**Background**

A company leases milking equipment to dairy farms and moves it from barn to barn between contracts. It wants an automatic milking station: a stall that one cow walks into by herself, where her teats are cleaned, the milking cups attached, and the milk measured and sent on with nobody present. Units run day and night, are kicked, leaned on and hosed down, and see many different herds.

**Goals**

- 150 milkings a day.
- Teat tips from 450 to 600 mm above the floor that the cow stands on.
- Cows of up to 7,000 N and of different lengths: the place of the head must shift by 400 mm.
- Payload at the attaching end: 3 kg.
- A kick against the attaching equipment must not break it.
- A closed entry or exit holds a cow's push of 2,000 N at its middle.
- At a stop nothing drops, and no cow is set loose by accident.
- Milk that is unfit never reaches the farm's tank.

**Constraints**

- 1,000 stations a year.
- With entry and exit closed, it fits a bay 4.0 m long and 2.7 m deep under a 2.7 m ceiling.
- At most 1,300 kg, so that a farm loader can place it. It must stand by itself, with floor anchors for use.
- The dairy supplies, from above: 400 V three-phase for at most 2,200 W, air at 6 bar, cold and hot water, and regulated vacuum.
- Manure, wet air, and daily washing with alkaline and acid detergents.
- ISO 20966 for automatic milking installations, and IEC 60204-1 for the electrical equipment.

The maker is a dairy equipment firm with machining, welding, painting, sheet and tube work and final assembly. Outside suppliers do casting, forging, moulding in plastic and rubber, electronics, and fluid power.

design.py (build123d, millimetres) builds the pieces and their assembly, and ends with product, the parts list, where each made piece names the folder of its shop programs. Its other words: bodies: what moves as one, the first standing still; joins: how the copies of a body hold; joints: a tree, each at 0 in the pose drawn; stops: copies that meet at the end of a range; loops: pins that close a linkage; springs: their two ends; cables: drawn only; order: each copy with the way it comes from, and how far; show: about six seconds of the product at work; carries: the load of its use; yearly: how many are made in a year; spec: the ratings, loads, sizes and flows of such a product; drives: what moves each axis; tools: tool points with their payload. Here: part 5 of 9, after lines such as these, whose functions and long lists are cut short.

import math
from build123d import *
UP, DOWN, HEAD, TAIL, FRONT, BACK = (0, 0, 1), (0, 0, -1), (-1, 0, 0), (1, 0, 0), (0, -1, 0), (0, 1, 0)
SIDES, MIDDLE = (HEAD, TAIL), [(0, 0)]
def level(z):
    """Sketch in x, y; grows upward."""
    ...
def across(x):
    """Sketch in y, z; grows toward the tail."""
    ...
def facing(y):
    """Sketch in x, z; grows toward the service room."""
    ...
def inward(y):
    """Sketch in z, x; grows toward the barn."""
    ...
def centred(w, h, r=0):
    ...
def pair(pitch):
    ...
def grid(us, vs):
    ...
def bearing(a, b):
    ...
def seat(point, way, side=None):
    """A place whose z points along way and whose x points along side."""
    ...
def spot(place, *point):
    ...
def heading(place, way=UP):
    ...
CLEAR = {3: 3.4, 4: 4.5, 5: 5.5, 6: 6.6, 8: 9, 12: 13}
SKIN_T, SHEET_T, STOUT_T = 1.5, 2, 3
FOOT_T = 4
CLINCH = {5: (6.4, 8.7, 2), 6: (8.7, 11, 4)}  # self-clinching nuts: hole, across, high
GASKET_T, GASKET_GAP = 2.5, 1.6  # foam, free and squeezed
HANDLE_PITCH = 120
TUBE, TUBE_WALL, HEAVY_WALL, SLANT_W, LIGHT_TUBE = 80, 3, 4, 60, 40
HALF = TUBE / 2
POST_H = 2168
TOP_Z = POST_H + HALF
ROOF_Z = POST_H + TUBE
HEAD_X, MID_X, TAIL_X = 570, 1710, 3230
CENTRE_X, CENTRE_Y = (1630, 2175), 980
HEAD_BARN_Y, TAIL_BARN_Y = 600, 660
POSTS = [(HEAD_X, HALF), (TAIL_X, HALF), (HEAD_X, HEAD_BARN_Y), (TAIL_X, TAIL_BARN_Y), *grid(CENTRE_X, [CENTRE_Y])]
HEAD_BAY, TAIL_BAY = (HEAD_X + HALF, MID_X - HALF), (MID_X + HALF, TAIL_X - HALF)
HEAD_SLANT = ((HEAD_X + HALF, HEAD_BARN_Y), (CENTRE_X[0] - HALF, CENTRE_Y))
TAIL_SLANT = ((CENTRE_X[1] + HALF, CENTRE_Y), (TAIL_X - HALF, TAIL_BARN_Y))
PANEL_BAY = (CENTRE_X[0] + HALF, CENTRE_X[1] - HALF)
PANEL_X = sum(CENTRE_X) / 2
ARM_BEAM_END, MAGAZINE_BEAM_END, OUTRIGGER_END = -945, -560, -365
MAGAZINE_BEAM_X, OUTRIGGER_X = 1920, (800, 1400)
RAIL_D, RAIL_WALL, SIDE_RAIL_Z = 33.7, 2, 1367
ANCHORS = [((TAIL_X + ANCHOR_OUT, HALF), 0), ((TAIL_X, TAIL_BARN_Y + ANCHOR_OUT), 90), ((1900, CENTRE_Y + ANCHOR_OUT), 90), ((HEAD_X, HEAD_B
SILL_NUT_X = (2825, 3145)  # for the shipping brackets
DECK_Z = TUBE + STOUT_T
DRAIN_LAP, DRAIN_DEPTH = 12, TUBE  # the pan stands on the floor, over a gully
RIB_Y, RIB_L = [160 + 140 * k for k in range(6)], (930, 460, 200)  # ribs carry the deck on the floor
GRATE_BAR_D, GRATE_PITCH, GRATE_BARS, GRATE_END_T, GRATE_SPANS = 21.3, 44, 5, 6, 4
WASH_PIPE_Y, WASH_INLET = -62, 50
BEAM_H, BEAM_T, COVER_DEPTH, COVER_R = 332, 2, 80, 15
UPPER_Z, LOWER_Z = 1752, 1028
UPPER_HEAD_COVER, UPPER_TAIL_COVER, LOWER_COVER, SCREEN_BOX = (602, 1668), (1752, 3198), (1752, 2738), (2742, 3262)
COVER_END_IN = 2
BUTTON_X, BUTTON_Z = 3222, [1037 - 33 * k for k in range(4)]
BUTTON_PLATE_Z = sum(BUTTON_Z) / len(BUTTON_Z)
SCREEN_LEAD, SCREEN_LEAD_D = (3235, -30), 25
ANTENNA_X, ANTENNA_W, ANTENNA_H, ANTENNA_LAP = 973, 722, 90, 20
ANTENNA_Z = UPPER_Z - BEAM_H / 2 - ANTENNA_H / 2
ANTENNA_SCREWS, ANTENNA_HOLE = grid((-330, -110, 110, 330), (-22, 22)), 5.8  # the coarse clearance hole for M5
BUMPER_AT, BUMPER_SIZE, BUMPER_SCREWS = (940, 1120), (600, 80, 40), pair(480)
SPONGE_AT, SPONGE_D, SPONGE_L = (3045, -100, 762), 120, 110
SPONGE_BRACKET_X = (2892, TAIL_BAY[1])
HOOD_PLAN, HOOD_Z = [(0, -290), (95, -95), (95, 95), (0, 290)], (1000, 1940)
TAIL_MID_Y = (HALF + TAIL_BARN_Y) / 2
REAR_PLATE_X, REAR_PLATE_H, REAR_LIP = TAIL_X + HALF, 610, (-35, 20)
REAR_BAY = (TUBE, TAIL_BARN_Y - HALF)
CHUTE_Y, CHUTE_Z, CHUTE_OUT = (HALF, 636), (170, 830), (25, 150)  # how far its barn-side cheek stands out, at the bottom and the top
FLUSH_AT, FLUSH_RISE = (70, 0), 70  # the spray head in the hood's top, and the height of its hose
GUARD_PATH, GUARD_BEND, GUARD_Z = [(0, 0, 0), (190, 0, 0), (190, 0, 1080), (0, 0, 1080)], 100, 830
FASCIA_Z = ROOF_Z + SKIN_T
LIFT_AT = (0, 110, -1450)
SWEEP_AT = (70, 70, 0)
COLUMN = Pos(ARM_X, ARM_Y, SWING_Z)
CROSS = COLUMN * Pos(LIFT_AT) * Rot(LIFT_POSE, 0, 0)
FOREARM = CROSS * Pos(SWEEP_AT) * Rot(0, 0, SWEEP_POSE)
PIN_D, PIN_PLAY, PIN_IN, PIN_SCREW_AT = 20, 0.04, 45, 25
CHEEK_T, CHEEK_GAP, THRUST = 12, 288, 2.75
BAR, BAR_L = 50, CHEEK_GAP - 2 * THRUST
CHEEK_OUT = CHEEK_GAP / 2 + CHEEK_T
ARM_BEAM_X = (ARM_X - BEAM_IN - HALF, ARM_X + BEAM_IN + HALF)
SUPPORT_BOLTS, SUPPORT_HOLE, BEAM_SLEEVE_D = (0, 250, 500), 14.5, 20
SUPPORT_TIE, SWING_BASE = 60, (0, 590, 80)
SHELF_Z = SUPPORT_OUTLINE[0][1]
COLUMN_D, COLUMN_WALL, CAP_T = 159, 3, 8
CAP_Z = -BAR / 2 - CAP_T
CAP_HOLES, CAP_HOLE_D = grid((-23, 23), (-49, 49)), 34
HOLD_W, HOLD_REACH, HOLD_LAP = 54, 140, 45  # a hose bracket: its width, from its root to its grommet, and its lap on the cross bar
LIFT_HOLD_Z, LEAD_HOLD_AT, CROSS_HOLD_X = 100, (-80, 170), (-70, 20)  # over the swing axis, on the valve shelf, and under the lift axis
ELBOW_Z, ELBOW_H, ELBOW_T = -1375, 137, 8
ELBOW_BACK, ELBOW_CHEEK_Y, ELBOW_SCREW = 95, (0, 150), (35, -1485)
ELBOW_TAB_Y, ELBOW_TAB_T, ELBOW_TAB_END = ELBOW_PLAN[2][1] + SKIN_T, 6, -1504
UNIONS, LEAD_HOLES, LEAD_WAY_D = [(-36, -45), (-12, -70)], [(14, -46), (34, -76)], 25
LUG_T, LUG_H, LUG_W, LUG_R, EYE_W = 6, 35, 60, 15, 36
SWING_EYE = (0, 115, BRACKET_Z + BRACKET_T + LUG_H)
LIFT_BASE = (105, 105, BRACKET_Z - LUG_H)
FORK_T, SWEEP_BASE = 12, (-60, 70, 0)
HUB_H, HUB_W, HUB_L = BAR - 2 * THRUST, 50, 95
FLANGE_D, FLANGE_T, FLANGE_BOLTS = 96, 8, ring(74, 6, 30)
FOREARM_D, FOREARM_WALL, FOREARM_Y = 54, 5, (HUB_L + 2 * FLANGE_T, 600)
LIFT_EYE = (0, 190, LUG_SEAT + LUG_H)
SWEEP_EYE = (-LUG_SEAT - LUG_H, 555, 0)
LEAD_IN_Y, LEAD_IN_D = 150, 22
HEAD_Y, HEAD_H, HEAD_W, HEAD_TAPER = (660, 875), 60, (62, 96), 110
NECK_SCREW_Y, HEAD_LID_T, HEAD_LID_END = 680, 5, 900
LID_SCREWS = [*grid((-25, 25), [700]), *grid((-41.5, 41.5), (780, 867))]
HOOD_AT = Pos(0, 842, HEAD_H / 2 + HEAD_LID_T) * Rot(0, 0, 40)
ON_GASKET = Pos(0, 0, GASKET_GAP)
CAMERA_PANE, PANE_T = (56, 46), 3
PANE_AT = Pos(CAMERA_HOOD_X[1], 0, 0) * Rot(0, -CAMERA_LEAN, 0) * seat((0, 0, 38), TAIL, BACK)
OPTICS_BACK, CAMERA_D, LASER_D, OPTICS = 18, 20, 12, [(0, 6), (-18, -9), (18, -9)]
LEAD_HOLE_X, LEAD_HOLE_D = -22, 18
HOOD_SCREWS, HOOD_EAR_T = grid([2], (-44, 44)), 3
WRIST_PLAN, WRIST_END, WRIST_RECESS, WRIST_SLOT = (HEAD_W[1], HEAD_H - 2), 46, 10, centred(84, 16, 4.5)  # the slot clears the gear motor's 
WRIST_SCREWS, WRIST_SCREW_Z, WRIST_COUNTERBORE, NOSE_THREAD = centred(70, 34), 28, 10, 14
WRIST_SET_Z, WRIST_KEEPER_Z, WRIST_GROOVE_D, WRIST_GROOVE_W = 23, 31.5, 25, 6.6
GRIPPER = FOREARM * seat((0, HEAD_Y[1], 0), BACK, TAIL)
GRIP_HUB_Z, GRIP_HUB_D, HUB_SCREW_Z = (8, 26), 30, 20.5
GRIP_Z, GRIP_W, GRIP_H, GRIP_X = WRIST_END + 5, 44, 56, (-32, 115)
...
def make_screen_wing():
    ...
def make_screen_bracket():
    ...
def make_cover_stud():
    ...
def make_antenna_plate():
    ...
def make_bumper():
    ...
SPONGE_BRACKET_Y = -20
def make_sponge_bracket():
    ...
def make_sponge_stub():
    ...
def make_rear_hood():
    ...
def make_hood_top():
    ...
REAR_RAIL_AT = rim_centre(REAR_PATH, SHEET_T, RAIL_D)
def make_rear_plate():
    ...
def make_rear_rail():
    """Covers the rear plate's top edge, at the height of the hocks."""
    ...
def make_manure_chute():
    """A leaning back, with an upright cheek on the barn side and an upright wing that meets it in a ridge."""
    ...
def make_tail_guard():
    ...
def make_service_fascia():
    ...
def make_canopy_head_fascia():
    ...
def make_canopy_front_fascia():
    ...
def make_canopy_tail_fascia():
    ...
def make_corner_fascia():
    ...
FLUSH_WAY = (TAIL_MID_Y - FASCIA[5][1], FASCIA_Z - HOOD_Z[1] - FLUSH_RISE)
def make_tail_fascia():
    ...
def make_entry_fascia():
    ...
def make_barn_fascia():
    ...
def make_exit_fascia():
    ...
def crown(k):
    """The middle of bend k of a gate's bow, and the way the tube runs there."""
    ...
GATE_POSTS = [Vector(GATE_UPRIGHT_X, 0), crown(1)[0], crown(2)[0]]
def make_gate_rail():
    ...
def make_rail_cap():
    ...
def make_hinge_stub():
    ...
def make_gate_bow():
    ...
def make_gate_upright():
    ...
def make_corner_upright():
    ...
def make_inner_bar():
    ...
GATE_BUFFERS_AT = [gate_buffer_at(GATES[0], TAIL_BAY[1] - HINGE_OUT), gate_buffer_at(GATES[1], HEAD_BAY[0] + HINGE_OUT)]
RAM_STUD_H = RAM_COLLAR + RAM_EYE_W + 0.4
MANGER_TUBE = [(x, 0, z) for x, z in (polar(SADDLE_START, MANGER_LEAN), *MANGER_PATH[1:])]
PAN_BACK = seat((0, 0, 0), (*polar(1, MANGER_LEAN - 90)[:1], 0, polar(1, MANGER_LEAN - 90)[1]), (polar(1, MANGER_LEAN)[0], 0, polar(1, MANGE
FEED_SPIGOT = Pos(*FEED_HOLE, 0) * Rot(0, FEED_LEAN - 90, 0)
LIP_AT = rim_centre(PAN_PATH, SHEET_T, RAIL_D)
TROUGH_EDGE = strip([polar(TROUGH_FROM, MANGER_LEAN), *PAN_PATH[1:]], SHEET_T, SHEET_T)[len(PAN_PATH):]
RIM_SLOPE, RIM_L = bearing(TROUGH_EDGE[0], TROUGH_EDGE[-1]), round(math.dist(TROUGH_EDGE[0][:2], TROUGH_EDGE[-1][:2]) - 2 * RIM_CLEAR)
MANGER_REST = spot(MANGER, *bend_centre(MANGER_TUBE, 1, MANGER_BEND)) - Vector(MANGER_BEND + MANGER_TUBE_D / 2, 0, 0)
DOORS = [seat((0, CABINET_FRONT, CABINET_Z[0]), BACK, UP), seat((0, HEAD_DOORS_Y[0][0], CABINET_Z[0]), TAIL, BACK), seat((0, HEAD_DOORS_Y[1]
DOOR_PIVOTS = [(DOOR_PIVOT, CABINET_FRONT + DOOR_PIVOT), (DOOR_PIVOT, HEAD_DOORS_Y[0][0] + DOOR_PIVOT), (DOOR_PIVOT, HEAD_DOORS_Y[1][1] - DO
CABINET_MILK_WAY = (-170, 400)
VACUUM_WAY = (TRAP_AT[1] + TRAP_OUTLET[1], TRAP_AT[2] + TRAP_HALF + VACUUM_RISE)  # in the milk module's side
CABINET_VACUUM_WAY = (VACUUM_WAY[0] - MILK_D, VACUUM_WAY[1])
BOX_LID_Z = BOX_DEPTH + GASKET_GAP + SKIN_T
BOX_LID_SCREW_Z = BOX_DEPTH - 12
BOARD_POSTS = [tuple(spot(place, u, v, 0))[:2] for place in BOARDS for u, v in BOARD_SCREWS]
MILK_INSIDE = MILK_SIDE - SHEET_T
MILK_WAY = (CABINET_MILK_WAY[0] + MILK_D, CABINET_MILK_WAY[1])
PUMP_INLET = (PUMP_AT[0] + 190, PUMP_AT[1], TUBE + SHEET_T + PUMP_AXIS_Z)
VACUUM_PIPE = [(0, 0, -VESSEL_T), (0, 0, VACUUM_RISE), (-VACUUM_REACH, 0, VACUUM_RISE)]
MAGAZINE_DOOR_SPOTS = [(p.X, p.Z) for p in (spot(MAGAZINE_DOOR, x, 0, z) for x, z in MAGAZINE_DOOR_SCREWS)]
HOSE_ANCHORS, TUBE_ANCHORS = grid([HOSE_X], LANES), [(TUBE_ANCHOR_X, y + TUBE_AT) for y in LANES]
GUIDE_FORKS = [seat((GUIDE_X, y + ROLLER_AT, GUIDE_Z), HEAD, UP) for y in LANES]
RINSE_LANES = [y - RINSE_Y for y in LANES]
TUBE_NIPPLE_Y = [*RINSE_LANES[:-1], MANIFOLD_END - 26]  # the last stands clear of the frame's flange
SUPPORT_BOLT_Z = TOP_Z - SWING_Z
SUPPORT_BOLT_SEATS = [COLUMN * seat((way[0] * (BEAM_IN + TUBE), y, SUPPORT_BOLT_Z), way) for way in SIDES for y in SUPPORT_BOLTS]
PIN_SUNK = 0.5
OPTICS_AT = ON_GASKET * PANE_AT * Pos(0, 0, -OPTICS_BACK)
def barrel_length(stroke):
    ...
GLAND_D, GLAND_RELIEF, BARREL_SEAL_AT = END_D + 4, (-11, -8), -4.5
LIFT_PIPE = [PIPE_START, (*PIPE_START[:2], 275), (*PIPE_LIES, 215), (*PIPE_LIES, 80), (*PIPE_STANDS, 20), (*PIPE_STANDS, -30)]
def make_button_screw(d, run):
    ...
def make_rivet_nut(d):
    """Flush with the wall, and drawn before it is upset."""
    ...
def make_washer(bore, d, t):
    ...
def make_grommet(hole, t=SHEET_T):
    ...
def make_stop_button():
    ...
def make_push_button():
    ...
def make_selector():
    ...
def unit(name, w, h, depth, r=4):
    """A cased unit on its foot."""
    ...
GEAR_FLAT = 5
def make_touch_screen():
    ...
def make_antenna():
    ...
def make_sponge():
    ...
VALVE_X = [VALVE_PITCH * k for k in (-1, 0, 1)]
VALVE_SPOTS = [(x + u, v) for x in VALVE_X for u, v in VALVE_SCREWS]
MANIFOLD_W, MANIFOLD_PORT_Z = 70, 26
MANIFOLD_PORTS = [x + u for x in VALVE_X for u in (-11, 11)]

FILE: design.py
def make_manifold():
    with BuildPart() as piece:
        unit("Manifold", 3 * VALVE_PITCH, MANIFOLD_W, MANIFOLD_H, 2)
        holes(level(MANIFOLD_H), VALVE_SPOTS, 5, -12)
        bosses(inward(MANIFOLD_W / 2), grid([MANIFOLD_PORT_Z], MANIFOLD_PORTS), 16, 8)
        bosses(across(1.5 * VALVE_PITCH), grid((-16, 16), [MANIFOLD_PORT_Z]), 16, 20)
        bosses(facing(-MANIFOLD_W / 2), grid(VALVE_X, [MANIFOLD_PORT_Z]), 18, 18)  # check and shock valves of each axis
        bosses(across(-1.5 * VALVE_PITCH), grid((-16, 16), [MANIFOLD_PORT_Z]), 24, -18)  # bypass compensator and pump relief
    return piece.part


def make_oil_valve():
    with BuildPart() as piece:
        plate(Plane.XY, centred(46, 66, 3), VALVE_H)
        bosses(inward(-98), [(24, 0)], 20, 196)
        for y in (-92, 33):
            bosses(inward(y), [(24, 0)], 44, 59)
        holes(Plane.XY, VALVE_SCREWS, CLEAR[5], VALVE_H)
    return piece.part


def make_can():
    with BuildPart() as piece:
        plate(Plane.XY, centred(190, 230, 30), 300)
        fillet(piece.edges().group_by(Axis.Z)[-1], 25)
        bosses(level(300), [(0, -50)], 56, 32)
    return piece.part


def make_lens(d):
    return built(turned, [(0, -15), (d / 2 - 0.05, -15), (d / 2 - 0.05, 0), (d / 2 + 1.5, 0), (d / 2 + 1.5, 4), (d / 2 - 1, 10), (0, 10)])


def make_pane():
    return built(plate, Plane.XY, centred(*CAMERA_PANE, 5), PANE_T)


def make_spray_nozzle():
    with BuildPart() as piece:
        turned([(0, -12), (2, -12), (2, -5), (2.5, -5), (2.5, 0), (5, 0), (5, 12), (2, 18), (0, 18)])
        hexagon(Plane.XY, 12, 6)
    return piece.part


def make_magnet():
    with BuildPart() as piece:
        bosses(Plane.XY, MIDDLE, MAGNET_D, MAGNET_L)
        holes(across(-MAGNET_D), [(0, SADDLE_AT)], PAD_D, 2 * MAGNET_D)
        holes(Plane.XY, MIDDLE, 5, 10)
    return piece.part


# ---------------------------------------------------------------- places


def on(place, spots, z=0):
    return [place * Pos(u, v, z) for u, v in spots]


def mounted(units, name, frame=Location()):
    return [frame * place for place in units[name]]


def foot_screws(units, frame=Location()):
    return [screw for name, places in units.items() for place in places for screw in on(frame * place, FEET[name], FOOT_T)]


def foot_nuts(units, t, frame=Location()):
    return [screw * Pos(0, 0, -FOOT_T - t) * OVER for screw in foot_screws(units, frame)]


def strut(base, eye, pin):
    """A cylinder between two eyes: its base's place, its rod eye's place, and its length."""
    way = (eye - base).normalized()
    side = Vector(pin) - way * way.dot(Vector(pin))
    return seat(base, way, side), seat(eye, -way, side), (eye - base).length


OVER = Rot(180, 0, 0)
POST_PLACES = [Pos(x, y, 0) for x, y in POSTS]
BEAM_LEVELS = (UPPER_Z, LOWER_Z)
COVERS = [(UPPER_HEAD_COVER, UPPER_Z), (UPPER_TAIL_COVER, UPPER_Z), (LOWER_COVER, LOWER_Z), (SCREEN_BOX, LOWER_Z)]
COVER_SPOTS = [(x, level_z + z) for span, level_z in COVERS for x, z in cover_screws(span)]
WEB_Y = TUBE - BEAM_T
BUTTONS = [seat((BUTTON_X, -COVER_DEPTH - SKIN_T, z), FRONT, UP) for z in BUTTON_Z]
SIDE_BUTTONS = [seat((CABINET_W, *at), TAIL, UP) for at in (CABINET_STOP, CABINET_KEY)]

ANTENNA = seat((ANTENNA_X, TUBE + SHEET_T, ANTENNA_Z), BACK, HEAD)
BUMPER = seat((BUMPER_AT[0], TUBE, BUMPER_AT[1]), BACK, HEAD)
HEAD_RIBS, TAIL_RIBS = CENTRE_X[0] - HALF - 2, CENTRE_X[1] + HALF + 2
RIBS = [
    on(Location(), grid([HEAD_RIBS - RIB_L[0]], RIB_Y[:4]) + grid([TAIL_RIBS], (*RIB_Y[:2], RIB_Y[3]))),
    on(Location(), grid([PANEL_X - RIB_L[1] / 2], RIB_Y) + grid((HEAD_RIBS - RIB_L[1], TAIL_RIBS), RIB_Y[4:5])),
    on(Location(), grid((HEAD_RIBS - RIB_L[2], TAIL_RIBS), RIB_Y[5:]) + [(TAIL_RIBS, RIB_Y[2])]),
]
WASH_PIPE = Pos(TAIL_BAY[0], WASH_PIPE_Y, TUBE + GRATE_BAR_D / 2)
GRATE = Pos(DRAIN_MID[0] - GRATE_L / 2, DRAIN_MID[1], TUBE - DRAIN_DEPTH + SHEET_T)
HOOD_TOP = Pos(REAR_PLATE_X + SKIN_T, TAIL_MID_Y, HOOD_Z[1] - SKIN_T)

GATE_LEVELS = [gate * Pos(0, 0, z) for gate in GATES for z in (-GATE_HALF, GATE_HALF)]
GATE_HINGES = [seat((*pivot, GATE_Z + z), UP, way) for pivot, way in ((ENTRY_PIVOT, TAIL), (EXIT_PIVOT, HEAD)) for z in (-GATE_HALF, GATE_HALF)]
MANGER_HINGES = [MANGER * seat((0, way * MANGER_W / 2, 0), (0, -way, 0), DOWN) for way in (-1, 1)]
HINGES = GATE_HINGES + MANGER_HINGES
HINGE_SPANS = [(hinge, run / 2) for hinge, run in zip(HINGES, 3 * (SLEEVE_L, LONG_SLEEVE_L))]
GATE_EYE = Vector(GATE_BOW[3]) + (Vector(GATE_BOW[2]) - Vector(GATE_BOW[3])) * GATE_EYE_SHARE
GATE_LUGS = [seat((*tuple(spot(gate, *GATE_EYE))[:2], GATE_TOP + HINGE_T / 2), UP, heading(gate, Vector(GATE_BOW[2]) - Vector(GATE_BOW[3]))) for gate in GATES]
RAM_BRACKET = Pos(PANEL_X, CENTRE_Y, GATE_TOP)
MANGER_BACK = MANGER * PAN_BACK
CLEVISES = [seat((HEAD_X, MANGER_Y, POST_H - HINGE_OUT), BACK, DOWN), seat(spot(MANGER_BACK, MANGER_EYE_AT, 0, MANGER_TIE_T + HINGE_OUT), BACK, heading(MANGER_BACK))]
MANGER_LUGS = [clevis * Pos(0, 0, way * (CLEVIS_GAP + HINGE_T) / 2) for way in (-1, 1) for clevis in CLEVISES]
STUDS = [*on(RAM_BRACKET, RAM_BASES, HINGE_T), *(lug * Pos(0, 0, HINGE_T / 2) for lug in GATE_LUGS)]
STUD_EYES = [spot(place, 0, 0, RAM_STUD_H - RAM_EYE_W / 2 - 0.2) for place in STUDS]
RAMS = [*(strut(STUD_EYES[k], STUD_EYES[k + 2], UP) for k in range(2)), strut(*(clevis.position for clevis in CLEVISES), BACK)]
GATE_BUFFERS = [seat((*at, GATE_Z + z - GATE_BUFFER_H / 2), UP, way) for at, way in zip(GATE_BUFFERS_AT, SIDES) for z in (-GATE_HALF, GATE_HALF)]
MANGER_BUFFERS = [seat(MANGER_REST + Vector(-MANGER_BUFFER_L, y, 0), TAIL) for y, _ in pair(MANGER_W)]
CONDUIT = Pos(*CONDUIT_AT, POST_H)
TROUGH_LIP = MANGER * Pos(LIP_AT[0], 0, LIP_AT[1])
TROUGH_RIMS = [MANGER * Pos(TROUGH_EDGE[0][0], y, TROUGH_EDGE[0][1]) * Rot(0, -RIM_SLOPE, 0) * Pos(RIM_CLEAR, 0, -RIM_D / 2) for y, _ in pair(PAN_W - SHEET_T)]
FEED_CUFFS = [STALL_UNITS["Feed dispenser"][0] * seat(FEED_DROP, FRONT, TAIL), MANGER_BACK * FEED_SPIGOT * Pos(0, 0, FEED_SPIGOT_L)]

HANDLES = [
    DOORS[0] * seat((SERVICE_HANDLE[1] - CABINET_Z[0], SERVICE_HANDLE[0], 0), DOWN, TAIL),
    DOORS[1] * seat((length(HEAD_DOORS_Y[0]) - HANDLE_IN, HEAD_HANDLE_Z - CABINET_Z[0], 0), DOWN, BACK),
    DOORS[1] * seat((*HATCH_HANDLE, -SKIN_T), DOWN, BACK),
    DOORS[2] * seat((HEAD_HANDLE_Z - CABINET_Z[0], length(HEAD_DOORS_Y[1]) - HANDLE_IN, 0), DOWN, TAIL),
    MILK * seat((0, 0, MILK_HANDLE_Z), FRONT, UP),
    MAGAZINE * MAGAZINE_DOOR * seat((-2 * SKIN_T, *MAGAZINE_HANDLE), HEAD, UP),
]
RECEIVER_TOP, TRAP_TOP = MILK * Pos(RECEIVER_AT) * Pos(0, 0, RECEIVER_HALF), MILK * Pos(TRAP_AT) * Pos(0, 0, TRAP_HALF)
RECEIVER_FOOT, TRAP_FOOT = RECEIVER_TOP * Pos(0, 0, -2 * RECEIVER_HALF), TRAP_TOP * Pos(0, 0, -2 * TRAP_HALF)
MANIFOLD_AT = RINSE * Pos(0, 0, -RINSE_L) * Rot(0, -RINSE_DIP, 0)
RINSE_INLET = MANIFOLD_AT * seat((5 - MANIFOLD_D / 2, 0, 0), HEAD)
TUBE_NIPPLES = [MANIFOLD_AT * seat((5 - MANIFOLD_D / 2, y, 0), HEAD) for y in TUBE_NIPPLE_Y]
NIPPLES = [*on(RECEIVER_TOP, INLETS, -VESSEL_T), TRAP_FOOT * Pos(0, 0, VESSEL_T) * OVER, RINSE_INLET, WASH_PIPE * seat((WASH_INLET, -5, 0), FRONT)]
VACUUM_PIPES = [RECEIVER_TOP, TRAP_TOP * Rot(0, 0, 180), *on(TRAP_TOP, [TRAP_OUTLET])]
MILK_JOINT, VACUUM_JOINT = MILK * seat(PUMP_INLET, TAIL, UP), RECEIVER_TOP * seat(VACUUM_PIPE[-1], HEAD, DOWN)
CLIP_Z = (-PIPE_LAP / 2, PIPE_GAP + PIPE_LAP / 2)
CARRIAGES = [place * Pos(HOME_Z - RETRACTOR_Z, 0, 0) for place in mounted(RETRACTOR_UNITS, "Retractor", MAGAZINE)]
ROLLER_FORKS = [place * Pos(0, 0, CARRIAGE_Z[1]) for place in CARRIAGES] + [MAGAZINE * place for place in GUIDE_FORKS]
ROLLERS = [seat(spot(fork, 0, 0, ROLLER_OUT), heading(MAGAZINE, BACK)) * Pos(0, 0, -ROLLER_AT) for fork in ROLLER_FORKS]
BULKHEADS = [[MAGAZINE * seat((*at, LEDGE_Z), DOWN, TAIL) for at in spots] for spots in (HOSE_ANCHORS, TUBE_ANCHORS)]
CUPS = [MAGAZINE * Pos(CUP_X, y, CUP_MOUTH_Z + (CAP_TOP_D - top) / 2) for y, top in zip(LANES, [CAP_TOP_D] * 4 + [CLEANING_TOP_D])]
CUP_SEATS = [MAGAZINE * Pos(CUP_X, y, SEAT_Z) for y in LANES]
CUP_ENDS = [CUP_L] * 4 + [CLEANING_OUT[-1][1]]
SPOUTS = [cup * Pos(*at, CUP_CAP_Z[1]) for cup, at in zip(CUPS, [SPOUT_AT] * 4 + [WATER_SPOUT_AT])]
SWITCH_HANDLE = BOX * Pos(*SWITCH_AT, BOX_LID_Z)
DOOR_NUTS = [seat((*at, z), way) for z, way in ((FLOOR_Z - STOUT_T, DOWN), (CEILING_Z + SHEET_T, UP)) for at in DOOR_PIVOTS]
EARTH_POINTS = [(BOX * Pos(*EARTH_AT, SHEET_T), SHEET_T), (BOX * Pos(*EARTH_AT, BOX_LID_Z - SKIN_T) * OVER, SKIN_T), (Pos(*FLOOR_EARTH, FLOOR_Z), STOUT_T)]
ENTRIES = [BOX * seat((x, BOX_H / 2, z), BACK) for x, z in BOX_ENTRIES]
HOSE_WAYS = [
    seat((CABINET_W - SHEET_T, *CABINET_MILK_WAY), HEAD), MILK * seat((-MILK_INSIDE, *MILK_WAY), TAIL),
    MILK * seat((MILK_SIDE, *MILK_HOSE_WAY), TAIL), MAGAZINE * seat((MAGAZINE_HOSE_WAY[0], MAGAZINE_W, MAGAZINE_HOSE_WAY[1]), BACK),
]
WALL_WAYS = [
    *(seat((WALL_X, *at), HEAD) for at in WALL_HOLES), MAGAZINE * seat((AIR_WAY[0], MAGAZINE_W, AIR_WAY[1]), BACK), MILK * Pos(*TRAY_DRAIN, TUBE + SHEET_T),
    seat((CABINET_W - SHEET_T, *CABINET_VACUUM_WAY), HEAD), MILK * seat((-MILK_INSIDE, *VACUUM_WAY), TAIL),
]
TANK_BODY = TANK * Pos(0, 0, -GASKET_GAP)
RETURN_ELBOW, DRAIN_BOSS = TANK * Pos(*RETURN_PORT, TANK_LID_T) * Rot(0, 0, -90), TANK_BODY * Pos(0, 0, -TANK_H) * OVER
JUNCTIONS = mounted(SHELF_UNITS, "Junction box", COLUMN) + mounted(BACK_UNITS, "Junction box", MILK)
FLAP_SIDES = [(SHEET_T, SHEET_T + FLAP_T, 1), (MAGAZINE_W - SHEET_T - FLAP_T, MAGAZINE_W - 2 * SHEET_T - FLAP_T, -1)]

BAR_PLACES = [COLUMN, CROSS * Rot(90, 0, 0)]
PIVOTS = [COLUMN, COLUMN * Pos(LIFT_AT)]
SENSORS = [COLUMN * seat((CHEEK_OUT, 0, 0), TAIL, BACK), PIVOTS[1] * seat((CHEEK_OUT, 0, 0), TAIL, UP), CROSS * Pos(SWEEP_AT) * seat((0, 0, -BAR / 2 - FORK_T), DOWN, TAIL)]
PIVOT_BUSHES = [pivot * seat(Vector(way) * CHEEK_GAP / 2, -Vector(way)) for pivot in PIVOTS for way in SIDES] + [CROSS * Pos(SWEEP_AT) * seat(Vector(way) * BAR / 2, -Vector(way)) for way in (DOWN, UP)]
STUB_PINS = [bar * seat(Vector(way) * BAR_L / 2, way, UP) for bar in BAR_PLACES for way in SIDES]
EYE_PLACES = [COLUMN * Pos(SWING_BASE) * OVER, COLUMN * Pos(SWING_EYE), COLUMN * Pos(LIFT_BASE) * OVER, FOREARM * Pos(LIFT_EYE), CROSS * Pos(SWEEP_BASE) * Rot(0, -90, 0), FOREARM * Pos(SWEEP_EYE) * Rot(0, -90, 0)]
LUGGED_EYES = [EYE_PLACES[k] for k in (0, 1, 2, 3, 5)]
CYLINDERS = [strut(EYE_PLACES[2 * k].position, EYE_PLACES[2 * k + 1].position, pin) for k, pin in enumerate((TAIL, TAIL, heading(CROSS, DOWN)))]
STROKES, SHUT = (LONG_STROKE, LONG_STROKE, SHORT_STROKE), (SWING_SHUT, LIFT_SHUT, SWEEP_SHUT)
BARRELS = [base * Pos(0, 0, BARREL_Z) for base, eye, span in CYLINDERS]
GLANDS = [place * Pos(0, 0, barrel_length(stroke)) for place, stroke in zip(BARRELS, STROKES)]
RODS = [base * Pos(0, 0, ROD_Z + span - shut) for (base, eye, span), shut in zip(CYLINDERS, SHUT)]
PISTONS = [rod * Pos(0, 0, ROD_PILOT - PISTON_L) for rod in RODS]
PORTS = [port for (base, eye, span), gland in zip(CYLINDERS, GLANDS) for port in (base * seat((END_D / 2, 0, EYE_SHOULDER + BASE_PORT), TAIL, DOWN), gland * seat((GLAND_D / 2, 0, GLAND_PORT), TAIL, DOWN))]
PORTS[0], PORTS[4] = PORTS[0] * Rot(0, 0, 90), PORTS[4] * Rot(0, 0, 70)
BELLOWS_AT = GLANDS[2] * Pos(0, 0, GLAND_L - 12)
BELLOWS_END = spot(CYLINDERS[2][1], 0, 0, EYE_SHOULDER)
FLANGE_AT = FOREARM * seat((0, HUB_L, 0), BACK, TAIL)
HEAD_PLACE = FOREARM * Pos(0, HEAD_Y[0], 0)
LID_TOP = HEAD_H / 2 + HEAD_LID_T
GEAR_MOTORS = [GRIPPER, mounted(RINSE_UNITS, "Gear motor", MAGAZINE)[0] * Pos(0, 0, FOOT_T) * OVER]
GEAR_SHAFTS = [GRIPPER, RINSE * seat((0, MAGAZINE_W + FOOT_T - RINSE_Y, 0), FRONT, HEAD)]
DRIVE_HUB = GEAR_SHAFTS[1] * Pos(0, 0, MAGAZINE_W + FOOT_T - RINSE_Y - RINSE_W / 2 - GRIP_HUB_Z[1])
LEAD_CLIP = FOREARM * seat((*LEAD_CLIP_AT, -HEAD_H / 2), DOWN, TAIL)
PIPE_END = BARRELS[1] * seat(LIFT_PIPE[-1], DOWN)
YOKE_AT = GRIPPER * Pos(GRIP_X[1], 0, GRIP_MID)
MANIFOLD = mounted(SHELF_UNITS, "Manifold", COLUMN)[0]
UNION_PLATE = COLUMN * Pos(0, 0, ELBOW_TAB_END)
LIFT_HOLD = COLUMN * seat((CHEEK_OUT + HOLD_REACH, 0, LIFT_HOLD_Z), UP, TAIL)
LEAD_HOLD = COLUMN * seat((*LEAD_HOLD_AT, SHELF_Z + HOLD_REACH), BACK, UP)
CROSS_HOLDS = [CROSS * seat((x, -BAR / 2 - CAP_T, HOLD_LAP - BAR / 2 - HOLD_REACH), FRONT, DOWN) for x in CROSS_HOLD_X]  # for the sweep hoses, and for the leads
RINSE_HOLD = MAGAZINE * Pos(RINSE_AT[0], MAGAZINE_W - SHEET_T - HOLD_REACH, RINSE_AT[1] + RINSE_HOLD_Z) * Rot(0, RINSE_HOLD_TILT, 0) * Rot(0, 0, -90)
HOLDS = [LIFT_HOLD, LEAD_HOLD, *CROSS_HOLDS, RINSE_HOLD]


# Where the parts sit that go in along their own axis.
SEATS = {
    "Cover screw": [seat((x, -COVER_DEPTH, z), FRONT) for x, z in COVER_SPOTS],
    "Screen grommet": [Pos(*SCREEN_LEAD, LOWER_Z + BEAM_H / 2), facet_place(5) * Pos(*FLUSH_WAY, SKIN_T)],
    "Touch screen": mounted(SCREEN_UNITS, "Touch screen", SCREEN_MOUNT),
    "Screen screw": foot_screws(SCREEN_UNITS, SCREEN_MOUNT),
    "Stop button": [BUTTONS[0], SIDE_BUTTONS[0]],
    "Selector": [BUTTONS[2], SIDE_BUTTONS[1]],
    "Button nut": [place * OVER * Pos(0, 0, t) for places, t in ((BUTTONS, 2 * SKIN_T), (SIDE_BUTTONS, SHEET_T), ([SWITCH_HANDLE], SKIN_T)) for place in places],
    "Antenna": [ANTENNA],
    "Antenna screw": on(ANTENNA * OVER, ANTENNA_SCREWS, SHEET_T),
    "Bumper": [BUMPER],
    "Bumper screw": on(BUMPER * OVER, BUMPER_SCREWS, BEAM_T),
    "Fascia nut": on(Location(), FASCIA_SCREWS, ROOF_Z),
    "Sill nut": [seat((x, -TUBE, HALF), FRONT) for x in SILL_NUT_X],
    "Fascia screw": on(Location(), FASCIA_SCREWS, FASCIA_Z),
    "Hinge bush": [hinge * turn * Pos(0, 0, KNUCKLE_L / 2) for hinge in HINGES for turn in (Location(), OVER)],
    "Hinge sleeve": HINGES[::2],
    "Long sleeve": HINGES[1::2],
    "Hinge bolt": [hinge * Pos(0, 0, end + HINGE_SHIM + HINGE_T) for hinge, end in HINGE_SPANS],
    "Hinge nut": [hinge * OVER * Pos(0, 0, end + HINGE_T) for hinge, end in HINGE_SPANS],
    "Ram washer": [place * Pos(0, 0, RAM_STUD_H) for place in STUDS],
    "Ram screw": [place * Pos(0, 0, RAM_STUD_H + 2) for place in STUDS],
    "Clevis bolt": [clevis * Pos(0, 0, CLEVIS_GAP / 2 + HINGE_T) for clevis in CLEVISES],
    "Clevis nut": [clevis * OVER * Pos(0, 0, CLEVIS_GAP / 2 + HINGE_T) for clevis in CLEVISES],
    "Buffer bolt": [place * Pos(0, 0, GATE_BUFFER_H) for place in GATE_BUFFERS],
    "Buffer nut": [place * OVER * Pos(0, 0, HINGE_T) for place in GATE_BUFFERS],
    "Stop nut": MANGER_BUFFERS,
    "Manger buffer": MANGER_BUFFERS,
    "Feed cuff": FEED_CUFFS,
    "Rump sensor": mounted(OVERHEAD_UNITS, "Rump sensor"),
    "Rump sensor screw": foot_screws(OVERHEAD_UNITS),
    "Rump sensor nut": [screw * Pos(0, 0, -FOOT_T) for screw in foot_screws(OVERHEAD_UNITS)],
    "Tube plug": [MANGER * Pos(0, way * MANGER_W / 2, 0) * seat(MANGER_TUBE[-1], Vector(MANGER_TUBE[-1]) - Vector(MANGER_TUBE[-2])) for way in (-1, 1)],
    "Feed dispenser": mounted(STALL_UNITS, "Feed dispenser"),
    "Cow sensor": mounted(CHANNEL_UNITS, "Cow sensor"),
    "Cow sensor screw": foot_screws(CHANNEL_UNITS),
    "Dispenser screw": foot_screws(STALL_UNITS),
    "Wall nut": foot_nuts(dict(WALL_UNITS, **STALL_UNITS), SHEET_T),
    "Catch nut": foot_nuts(FLOOR_UNITS, STOUT_T),
    "Door nut": DOOR_NUTS,
    "Plate grommet": on(Location(), FLOOR_HOLES, FLOOR_Z),
    "Wall grommet": WALL_WAYS + on(Location(), ROOF_HOLES, CEILING_Z + SHEET_T),
    "Trunk grommet": [seat((CABINET_W - SHEET_T, *TRUNK), HEAD)],
    "Hose grommet": HOSE_WAYS,
    "Barn screw": [BARN_FACE * seat((s, 0, z), BACK) for s, z in grid(BARN_UPRIGHTS, BARN_SCREW_Z)],
    "Hatch screw": [DOORS[1] * seat((u, v, -SKIN_T), DOWN) for u, v in HATCH_SCREWS],
    "Hatch nut": on(DOORS[1], HATCH_SCREWS, SKIN_T),
    "Door pivot": [nut * Pos(0, 0, CLINCH[6][2]) for nut in DOOR_NUTS],
    "Door catch": mounted(FLOOR_UNITS, "Door catch"),
    "Catch screw": foot_screws(FLOOR_UNITS),
    "Handle": HANDLES,
    "Handle screw": [screw for handle in HANDLES for screw in on(handle * OVER, pair(HANDLE_PITCH), SKIN_T)],
    "Cell counter": mounted(ANALYSER_UNITS, "Cell counter"),
    "Sample funnel": mounted(ANALYSER_UNITS, "Sample funnel"),
    "Pinch valve": mounted(ANALYSER_UNITS, "Pinch valve"),
    "Line valve": mounted(REAR_UNITS, "Line valve"),

    "Purge regulator": mounted(REAR_UNITS, "Purge regulator"),
    "Analyser screw": foot_screws(ANALYSER_UNITS | REAR_UNITS),
    "Valve bank": mounted(WALL_UNITS, "Valve bank"),
    "Air regulator": mounted(WALL_UNITS, "Air regulator"),
    "Air isolator": mounted(WALL_UNITS, "Air isolator"),
    "Water mixer": mounted(WALL_UNITS, "Water mixer"),
    "Dosing pump": mounted(WALL_UNITS, "Dosing pump"),
    "Water valve": mounted(WALL_UNITS, "Water valve"),
    "Vacuum valve": mounted(WALL_UNITS, "Vacuum valve"),
    "Divert trap": mounted(WALL_UNITS, "Divert trap"),
    "Wall screw": foot_screws(WALL_UNITS),
    "Box screw": on(BOX, BOX_SCREWS, SHEET_T),
    "Box lid screw": [BOX * seat((way[0] * (BOX_W / 2 + SKIN_T), y, BOX_LID_SCREW_Z), way) for way in SIDES for y in BOX_LID_SCREWS],
    "Cable gland": ENTRIES[1:],
    "Cable gland nut": [entry * OVER * Pos(0, 0, SHEET_T) for entry in ENTRIES[1:]],
    "Switch handle": [SWITCH_HANDLE],
    "Mains gland": ENTRIES[:1],
    "Gland nut": [ENTRIES[0] * OVER * Pos(0, 0, SHEET_T)],
    "Earth screw": [place for place, t in EARTH_POINTS],
    "Earth nut": [place * OVER * Pos(0, 0, t) for place, t in EARTH_POINTS],
    "Breaker": mounted(BOX_UNITS, "Breaker", BOX),
    "Contactor": mounted(BOX_UNITS, "Contactor", BOX),
    "Safety relay": mounted(BOX_UNITS, "Safety relay", BOX),
    "Power supply": mounted(BOX_UNITS, "Power supply", BOX),
    "Computer": mounted(BOX_UNITS, "Computer", BOX),
    "Terminal strip": mounted(BOX_UNITS, "Terminal strip", BOX),
    "Switchgear screw": foot_screws(BOX_UNITS, BOX),
    "Standoff": on(BOX, BOARD_POSTS),
    "Bus board": [BOX * place for place in BOARDS],
    "Board screw": [screw for place in BOARDS for screw in on(BOX * place, BOARD_SCREWS, BOARD_T)],
    "Filler cap": on(TANK, [FILLER_AT], TANK_LID_T),
    "Return elbow": [RETURN_ELBOW],
    "Drain plug": [DRAIN_BOSS * Pos(0, 0, DRAIN_BOSS_H)],
    "Tank screw": on(TANK_BODY * OVER, TANK_SCREWS, SHEET_T),
    "Pump motor": mounted(TANK_UNITS, "Pump motor", TANK),
    "Oil filter": mounted(TANK_UNITS, "Oil filter", TANK),
    "Motor screw": foot_screws(TANK_UNITS, TANK),
    "Manifold": [MANIFOLD],
    "Junction box": JUNCTIONS,
    "Shelf nut": foot_nuts(SHELF_UNITS, STOUT_T, COLUMN),
    "Shelf screw": foot_screws(SHELF_UNITS, COLUMN),
    "Oil valve": on(MANIFOLD, grid(VALVE_X, [0]), MANIFOLD_H),
    "Valve screw": on(MANIFOLD, VALVE_SPOTS, MANIFOLD_H + VALVE_H),
    "Hose union": [UNION_PLATE * seat((x, y, -ELBOW_T), DOWN) for x, y in UNIONS],
    "Upper panel screw": [MILK * seat((x, 0, z), FRONT) for x, z in UPPER_SCREWS],
    "Lower cover screw": [MILK * seat((MILK_W / 2, *LOWER_SCREW), TAIL)],
    "Level probe": on(RECEIVER_TOP, [PROBE_AT]),
    "Vacuum sensor": on(RECEIVER_TOP, [VACUUM_SENSOR_AT]),
    "Spray head": on(RECEIVER_TOP, [RECEIVER_SPRAY_AT]) + on(TRAP_TOP, [TRAP_SPRAY_AT]) + on(HOOD_TOP, [FLUSH_AT], SKIN_T),
    "Lid pivot": [MILK * seat((way[0] * (MILK_SIDE + 1.2 + SKIN_T), *LID_PIVOT), way) for way in SIDES],
    "Module screw": [MILK * seat((x, MILK_D - SHEET_T, z), FRONT) for x, z in MILK_MOUNTS],
    "Milk pump": mounted(TRAY_UNITS, "Milk pump", MILK),
    "Divert valve": mounted(TRAY_UNITS, "Divert valve", MILK),
    "Drain valve": mounted(TRAY_UNITS, "Drain valve", MILK),
    "Tray nut": foot_nuts(TRAY_UNITS, SHEET_T, MILK),
    "Tray screw": foot_screws(TRAY_UNITS, MILK),
    "Shut-off valve": mounted(BACK_UNITS, "Shut-off valve", MILK),
    "Pulsator": mounted(BACK_UNITS, "Pulsator", MILK),
    "Milk filter": mounted(ANALYSER_UNITS, "Milk filter"),
    "Back screw": foot_screws(BACK_UNITS, MILK),
    "Milk meter": mounted(RAIL_UNITS, "Milk meter", MILK),
    "Meter screw": foot_screws(RAIL_UNITS, MILK),
    "Magazine nut": [seat((*at, POST_H), DOWN) for at in MAGAZINE_BOLTS],
    "Magazine bolt": [seat((*at, MAGAZINE_TOP), DOWN) for at in MAGAZINE_BOLTS],
    "Magazine door screw": [MAGAZINE * seat((x, y, z), way) for y, way in ((-SKIN_T, FRONT), (MAGAZINE_W + SKIN_T, BACK)) for x, z in MAGAZINE_DOOR_SPOTS],
    "Retractor nut": foot_nuts(RETRACTOR_UNITS, STOUT_T, MAGAZINE),
    "Retractor screw": foot_screws(RETRACTOR_UNITS, MAGAZINE),
    "Hose anchor": BULKHEADS[0],
    "Hose anchor nut": [place * OVER * Pos(0, 0, STOUT_T) for place in BULKHEADS[0]],
    "Tube anchor": BULKHEADS[1],
    "Tube anchor nut": [place * OVER * Pos(0, 0, STOUT_T) for place in BULKHEADS[1]],
    "Fork screw": [screw for fork in ROLLER_FORKS[:5] for screw in on(fork, FORK_CLEAR_HOLES, ROLLER_FORK_T)],
    "Guide screw": [screw for fork in ROLLER_FORKS[5:] for screw in on(fork * OVER, FORK_PILOT_HOLES, STOUT_T)],
    "Seat screw": [screw for place in CUP_SEATS for screw in on(place, SEAT_SCREWS, STOUT_T)],
    "Roller sleeve": [fork * seat((0, ROLLER_FORK_T - FORK_W / 2, ROLLER_OUT), BACK) for fork in ROLLER_FORKS],
    "Axle nut": [fork * seat((0, FORK_W / 2, ROLLER_OUT), BACK) for fork in ROLLER_FORKS],
    "Roller axle": [fork * seat((0, -FORK_W / 2, ROLLER_OUT), FRONT) for fork in ROLLER_FORKS],
    "Flap screw": [MAGAZINE * seat((x, MAGAZINE_W * (way < 0), z), (0, -way, 0)) for y, strip_y, way in FLAP_SIDES for x, z in FLAP_SCREWS],
    "Flap nut": [MAGAZINE * seat((x, strip_y + SHEET_T * (way > 0), z), (0, way, 0)) for y, strip_y, way in FLAP_SIDES for x, z in FLAP_SCREWS],
    "Rinse nozzle": [MANIFOLD_AT * seat((0, y, 0), TAIL) for y in RINSE_LANES],
    "Rinse pivot screw": [MAGAZINE * seat((RINSE_AT[0], -SHEET_T, RINSE_AT[1]), FRONT)],
    "Edge screw": [MAGAZINE * seat((EDGE_GUARD_X, 0, z), FRONT) for z in EDGE_SCREW_Z],
    "Spout": SPOUTS[:4],
    "Water spout": [SPOUTS[4]],
    "Beam sleeve": SUPPORT_BOLT_SEATS,
    "Support bolt": SUPPORT_BOLT_SEATS,
    "Support nut": [COLUMN * seat((way[0] * CHEEK_GAP / 2, y, SUPPORT_BOLT_Z), -Vector(way)) for way in SIDES for y in SUPPORT_BOLTS],
    "Pivot bush": [*PIVOT_BUSHES, RINSE * seat((0, SHEET_T - RINSE_W / 2, 0), BACK)],
    "Stub pin": STUB_PINS,
    "Sweep pin": [FOREARM * OVER],
    "Pin screw": [screw for bar in BAR_PLACES for screw in on(bar, pair(BAR_L - 2 * PIN_SCREW_AT), BAR / 2)] + [FOREARM * seat((HUB_W / 2, 0, 0), TAIL)],
    "Sensor screw": [screw for sensor in SENSORS for screw in on(sensor, FEET["Joint sensor"], FOOT_T)],
    "Joint sensor": SENSORS,
    "Sensor magnet": [sensor * Pos(0, 0, -PIN_SUNK) for sensor in SENSORS],
    "Elbow screw": [COLUMN * seat((way[0] * (CHEEK_OUT + SKIN_T), *ELBOW_SCREW), way) for way in SIDES] + [COLUMN * seat((0, ELBOW_TAB_Y - SKIN_T, ELBOW_SCREW[1]), FRONT)],
    "Flange screw": on(FLANGE_AT, FLANGE_BOLTS, 2 * FLANGE_T),
    "Lead bush": [FOREARM * seat((FOREARM_D / 2, LEAD_IN_Y, 0), TAIL)],
    "Neck screw": [FOREARM * seat((way[0] * HEAD_W[0] / 2, NECK_SCREW_Y, 0), way) for way in SIDES],
    "Lead grommet": [FOREARM * HOOD_AT * Pos(LEAD_HOLE_X, 0, 0)],
    "Head screw": on(FOREARM, [at for at in LID_SCREWS if at != HOSE_GUIDE_AT], LID_TOP),
    "Guide stud": on(FOREARM, [HOSE_GUIDE_AT], LID_TOP + 8.5),
    "Hose guide": on(FOREARM, [HOSE_GUIDE_AT], LID_TOP),
    "Spray nozzle": on(FOREARM, [SPRAY_AT], LID_TOP),
    "Camera": on(FOREARM * HOOD_AT * OPTICS_AT, OPTICS[:1]),
    "Laser": on(FOREARM * HOOD_AT * OPTICS_AT, OPTICS[1:]),
    "Pane": [FOREARM * HOOD_AT * ON_GASKET * PANE_AT],
    "Hood screw": on(FOREARM * HOOD_AT * ON_GASKET, HOOD_SCREWS, HOOD_EAR_T),
    "Gripper drive screw": on(GRIPPER, FEET["Gear motor"], FOOT_T),
    "Wrist bush": [GRIPPER * Pos(0, 0, WRIST_RECESS) * OVER, GRIPPER * Pos(0, 0, WRIST_END)],
    "Wrist screw": on(GRIPPER, WRIST_SCREWS, WRIST_SCREW_Z),
    "Wrist keeper": [GRIPPER * seat((0, WRIST_PLAN[1] / 2, WRIST_KEEPER_Z), BACK)],
    "Head grommet": [FOREARM * seat((*MAGNET_WAY, -HEAD_H / 2), DOWN)],
    "Gripper grommet": [GRIPPER * seat((GRIP_X[0], 0, GRIP_MID), HEAD)],
    "Lead clip": [LEAD_CLIP],
    "Clip screw": [LEAD_CLIP * Pos(0, 0, 1)],
    "Cap grommet": on(COLUMN, CAP_HOLES, CAP_Z + CAP_T) + HOLDS,
    "Elbow grommet": [UNION_PLATE * seat((x, y, -ELBOW_T), DOWN) for x, y in LEAD_HOLES],
    "Rinse drive nut": foot_nuts(RINSE_UNITS, SHEET_T, MAGAZINE),
    "Rinse drive screw": foot_screws(RINSE_UNITS, MAGAZINE),
    "Hub screw": [hub * seat((-GEAR_FLAT - 10, 0, z), HEAD) for hub, z in ((GRIPPER, WRIST_SET_Z), (DRIVE_HUB, HUB_SCREW_Z))],
    "Yoke screw": [YOKE_AT * seat((-STOUT_T, u, v), HEAD) for u, v in YOKE_SCREWS],
    "Magnet screw": [YOKE_AT * seat((-STOUT_T, 0, 0), HEAD)],
    "Port elbow": PORTS,
    "Eye bolt": [eye * seat((EYE_W / 2 + LUG_T, 0, 0), TAIL) for eye in LUGGED_EYES],
    "Fork bolt": [EYE_PLACES[4] * seat((BAR / 2 + FORK_T, 0, 0), TAIL)],
    "Eye nut": [eye * seat((-EYE_W / 2 - LUG_T, 0, 0), HEAD) for eye in LUGGED_EYES] + [EYE_PLACES[4] * seat((-BAR / 2 - FORK_T, 0, 0), HEAD)],
}


def copies(piece, places):
    return [place * piece for place in places]


# A standard screw or nut is one piece wherever it sits: these are the further seats of each
ALIKE = {
    "Cover screw": ("Antenna screw", "Box screw", "Module screw", "Fork screw", "Magnet screw"),
    "Back screw": ("Screen screw", "Cow sensor screw", "Barn screw", "Analyser screw", "Box lid screw", "Switchgear screw", "Upper panel screw", "Lower cover screw", "Meter screw", "Magazine door screw", "Guide screw"),
    "Fascia screw": ("Bumper screw", "Rump sensor screw"),
    "Fascia nut": ("Rump sensor nut",),
    "Sill nut": ("Stop nut", "Magazine nut"),
    "Hinge bolt": ("Support bolt",),
    "Hinge nut": ("Buffer nut", "Clevis nut", "Support nut", "Eye nut"),
    "Wall screw": ("Dispenser screw", "Tray screw", "Rinse drive screw"),
    "Wall nut": ("Catch nut", "Shelf nut", "Tray nut", "Retractor nut", "Rinse drive nut"),
    "Door nut": ("Axle nut",),
    "Hatch nut": ("Flap nut",),
    "Catch screw": ("Shelf screw", "Retractor screw"),
    "Motor screw": ("Sensor screw",),
    "Seat screw": ("Hood screw", "Clip screw"),
    "Head screw": ("Yoke screw",),
}


def all_seats(piece):
    return [place for name in (piece, *ALIKE[piece]) for place in SEATS[name]]


if __name__ == "__main__":
    assembly = Compound(children=[
        # frame
        *copies(make_post(), POST_PLACES),  # Post
        Pos(MID_X, 0, 0) * make_mid_post(),  # Mid post-1
        Pos(HEAD_X - HALF, -HALF, HALF) * make_head_sill(),  # Head sill-1
        Pos(TAIL_BAY[0], -HALF, HALF) * make_tail_sill(),  # Tail sill-1
        *copies(make_sill_cap(), [Pos(x, -HALF, HALF) for x in (HEAD_X - HALF - SHEET_T, TAIL_X + HALF)]),  # Sill cap
        Pos(HEAD_X, TUBE, HALF) * make_head_cross(),  # Head cross-1
        Pos(TAIL_X, TUBE, HALF) * make_tail_cross(),  # Tail cross-1
        *copies(make_centre_cross(), [Pos(x, 0, HALF) for x in CENTRE_X]),  # Centre cross
        Pos(PANEL_BAY[0], CENTRE_Y, HALF) * make_centre_tie(),  # Centre tie-1
        *copies(make_head_slant(), [Pos(*HEAD_SLANT[0], z) * Rot(0, 0, bearing(*HEAD_SLANT)) for z in (HALF, TOP_Z)]),  # Head slant
        *copies(make_tail_slant(), [Pos(*TAIL_SLANT[0], z) * Rot(0, 0, bearing(*TAIL_SLANT)) for z in (HALF, TOP_Z)]),  # Tail slant
        Pos(HEAD_X - HALF, HALF, TOP_Z) * make_top_beam(),  # Top beam-1
        Pos(HEAD_X, TUBE, TOP_Z) * make_head_top_cross(),  # Head top cross-1
        Pos(TAIL_X, TUBE, TOP_Z) * make_tail_top_cross(),  # Tail top cross-1
        *copies(make_centre_top_cross(), [Pos(x, TUBE, TOP_Z) for x in CENTRE_X]),  # Centre top cross
        Pos(MANGER_X, TUBE, TOP_Z) * make_manger_beam(),  # Manger beam-1
        *copies(make_arm_beam(), [Pos(x, ARM_BEAM_END, TOP_Z) for x in ARM_BEAM_X]),  # Arm beam
        Pos(MAGAZINE_BEAM_X, MAGAZINE_BEAM_END, TOP_Z) * make_magazine_beam(),  # Magazine beam-1
        *copies(make_outrigger(), [Pos(x, OUTRIGGER_END, ROOF_Z - LIGHT_TUBE / 2) for x in OUTRIGGER_X]),  # Outrigger
        Pos(HEAD_BAY[0], HALF, SIDE_RAIL_Z) * make_head_rail(),  # Head rail-1
        Pos(TAIL_BAY[0], HALF, SIDE_RAIL_Z) * make_tail_rail(),  # Tail rail-1
        *copies(make_panel_bar(), [Pos(PANEL_BAY[0], CENTRE_Y, GATE_Z + z) for z in BAR_LEVELS]),  # Panel bar
        Pos(PANEL_BAY[0], CENTRE_Y, GATE_Z - GATE_HALF) * make_panel_rail(),  # Panel rail-1
        *copies(make_anchor_plate(), [Pos(*at, 0) * Rot(0, 0, turn) for at, turn in ANCHORS]),  # Anchor plate
        Pos(HEAD_X, 0, TUBE) * make_deck(),  # Deck-1
        *copies(make_long_rib(), RIBS[0]),  # Long rib
        *copies(make_middle_rib(), RIBS[1]),  # Middle rib
        *copies(make_short_rib(), RIBS[2]),  # Short rib
        Pos(HEAD_X, 0, DECK_Z) * make_mat(),  # Mat-1
        Pos(*DRAIN_MID, TUBE - DRAIN_DEPTH) * make_drain_pan(),  # Drain pan-1
        *copies(make_grate_end(), [GRATE * Pos(x, 0, 0) for x in (0, GRATE_L - GRATE_END_T)]),  # Grate end
        *copies(make_grate_saddle(), [GRATE * Pos(k * (GRATE_L - GRATE_END_T) / GRATE_SPANS, 0, 0) for k in range(1, GRATE_SPANS)]),  # Grate saddle
        *copies(make_grate_bar(), [GRATE * Pos(GRATE_END_T, y, z) for y, z in GRATE_SPOTS]),  # Grate bar
        Pos(TAIL_BAY[0], 0, 0) * make_kick_rail(),  # Kick rail-1
        WASH_PIPE * make_wash_pipe(),  # Wash pipe-1
        WASH_PIPE * Pos(length(TAIL_BAY) + HALF, 0, 0) * make_pipe_cap(),  # Pipe cap-1
        Pos(HEAD_BAY[0], WEB_Y + SHEET_T, DECK_Z) * make_side_wall(),  # Side wall-1
        Pos(TAIL_BAY[0], WEB_Y - SHEET_T, LOWER_Z - BEAM_H / 2) * make_gusset(),  # Gusset-1
        Pos(HEAD_BAY[0], HALF, UPPER_Z + BEAM_H / 2) * make_upper_wall(),  # Upper wall-1
        *copies(make_head_channel(), [Pos(HEAD_BAY[0], 0, z) for z in BEAM_LEVELS]),  # Head channel
        *copies(make_tail_channel(), [Pos(TAIL_BAY[0], 0, z) for z in BEAM_LEVELS]),  # Tail channel
        Pos(UPPER_HEAD_COVER[0], 0, UPPER_Z) * make_upper_head_cover(),  # Upper head cover-1
        Pos(UPPER_TAIL_COVER[0], 0, UPPER_Z) * make_upper_tail_cover(),  # Upper tail cover-1
        Pos(LOWER_COVER[0], 0, LOWER_Z) * make_lower_cover(),  # Lower cover-1
        Pos(SCREEN_BOX[0], 0, LOWER_Z) * make_screen_box(),  # Screen box-1
        *copies(make_cover_end(), [Pos(span[1] - COVER_END_IN - SKIN_T, 0, z) for span, z in COVERS[1::2]]),  # Cover end
        *copies(make_cover_stud(), [seat((x, WEB_Y, z), FRONT) for x, z in COVER_SPOTS]),  # Cover stud
        *copies(make_button_screw(5, 10), all_seats("Cover screw")),  # Cover screw
        *copies(make_grommet(SCREEN_LEAD_D, SKIN_T), SEATS["Screen grommet"]),  # Screen grommet
        SCREEN_MOUNT * make_screen_bracket(),  # Screen bracket-1
        *copies(make_touch_screen(), SEATS["Touch screen"]),  # Touch screen
        Pos(TAIL_X + HALF, 12, LOWER_Z) * make_screen_wing(),  # Screen wing-1
        seat((BUTTON_X, -COVER_DEPTH, BUTTON_PLATE_Z), FRONT, TAIL) * make_button_plate(),  # Button plate-1
        *copies(make_stop_button(), SEATS["Stop button"]),  # Stop button
        BUTTONS[1] * make_push_button(),  # Reset button-1
        *copies(make_selector(), SEATS["Selector"]),  # Selector

        BUTTONS[3] * make_push_button(),  # Start button-1
        *copies(make_washer(22, 29, 6), SEATS["Button nut"]),  # Button nut
        ANTENNA * OVER * make_antenna_plate(),  # Antenna plate-1
        *copies(make_antenna(), SEATS["Antenna"]),  # Antenna
        *copies(make_bumper(), SEATS["Bumper"]),  # Bumper
        Pos(SPONGE_BRACKET_X[0], 0, LOWER_Z - BEAM_H / 2) * make_sponge_bracket(),  # Sponge bracket-1
        seat((SPONGE_AT[0], SPONGE_BRACKET_Y, SPONGE_AT[2]), FRONT) * make_sponge_stub(),  # Sponge stub-1
        seat(SPONGE_AT, FRONT) * make_sponge(),  # Sponge-1
        Pos(REAR_PLATE_X + SKIN_T, TAIL_MID_Y, HOOD_Z[0]) * make_rear_hood(),  # Rear hood-1
        HOOD_TOP * make_hood_top(),  # Hood top-1
        Pos(REAR_PLATE_X, TAIL_MID_Y, TUBE) * make_rear_plate(),  # Rear plate-1
        Pos(REAR_PLATE_X + REAR_RAIL_AT[0], REAR_BAY[0], TUBE + REAR_RAIL_AT[1]) * make_rear_rail(),  # Rear rail-1
        Pos(REAR_PLATE_X, 0, CHUTE_Z[0]) * make_manure_chute(),  # Manure chute-1
        Pos(TAIL_X + HALF, TAIL_BARN_Y, GUARD_Z) * make_tail_guard(),  # Tail guard-1
        # fascia
        facet_place(0) * make_service_fascia(),  # Service fascia-1
        facet_place(1) * make_canopy_head_fascia(),  # Canopy head fascia-1
        facet_place(2) * make_canopy_front_fascia(),  # Canopy front fascia-1
        facet_place(3) * make_canopy_tail_fascia(),  # Canopy tail fascia-1
        facet_place(4) * make_corner_fascia(),  # Corner fascia-1
        facet_place(5) * make_tail_fascia(),  # Tail fascia-1
        facet_place(6) * make_entry_fascia(),  # Entry fascia-1
        facet_place(7) * make_barn_fascia(),  # Barn fascia-1
        facet_place(8) * make_exit_fascia(),  # Exit fascia-1
        *copies(make_rivet_nut(6), all_seats("Fascia nut")),  # Fascia nut
        *copies(make_rivet_nut(8), all_seats("Sill nut")),  # Sill nut
        *copies(make_button_screw(6, 16), all_seats("Fascia screw")),  # Fascia screw
        # gates and manger
        *copies(make_gate_rail(), GATE_LEVELS),  # Gate rail
        *copies(make_rail_cap(), GATE_LEVELS),  # Rail cap
        *copies(make_hinge_stub(), GATE_LEVELS),  # Hinge stub
        *copies(make_gate_bow(), GATE_LEVELS),  # Gate bow
        *copies(make_gate_upright(), [gate * Pos(GATE_UPRIGHT_X, 0, -GATE_HALF) for gate in GATES]),  # Gate upright
        *copies(make_corner_upright(), [gate * seat(crown(k)[0] + Vector(0, 0, CROWN_GAP - GATE_HALF), UP, crown(k)[1]) for gate in GATES for k in (1, 2)]),  # Corner upright
        *copies(make_inner_bar(), [gate * seat(GATE_POSTS[0] + Vector(0, 0, z), GATE_POSTS[1] - GATE_POSTS[0], UP) for gate in GATES for z in BAR_LEVELS]),  # Inner bar
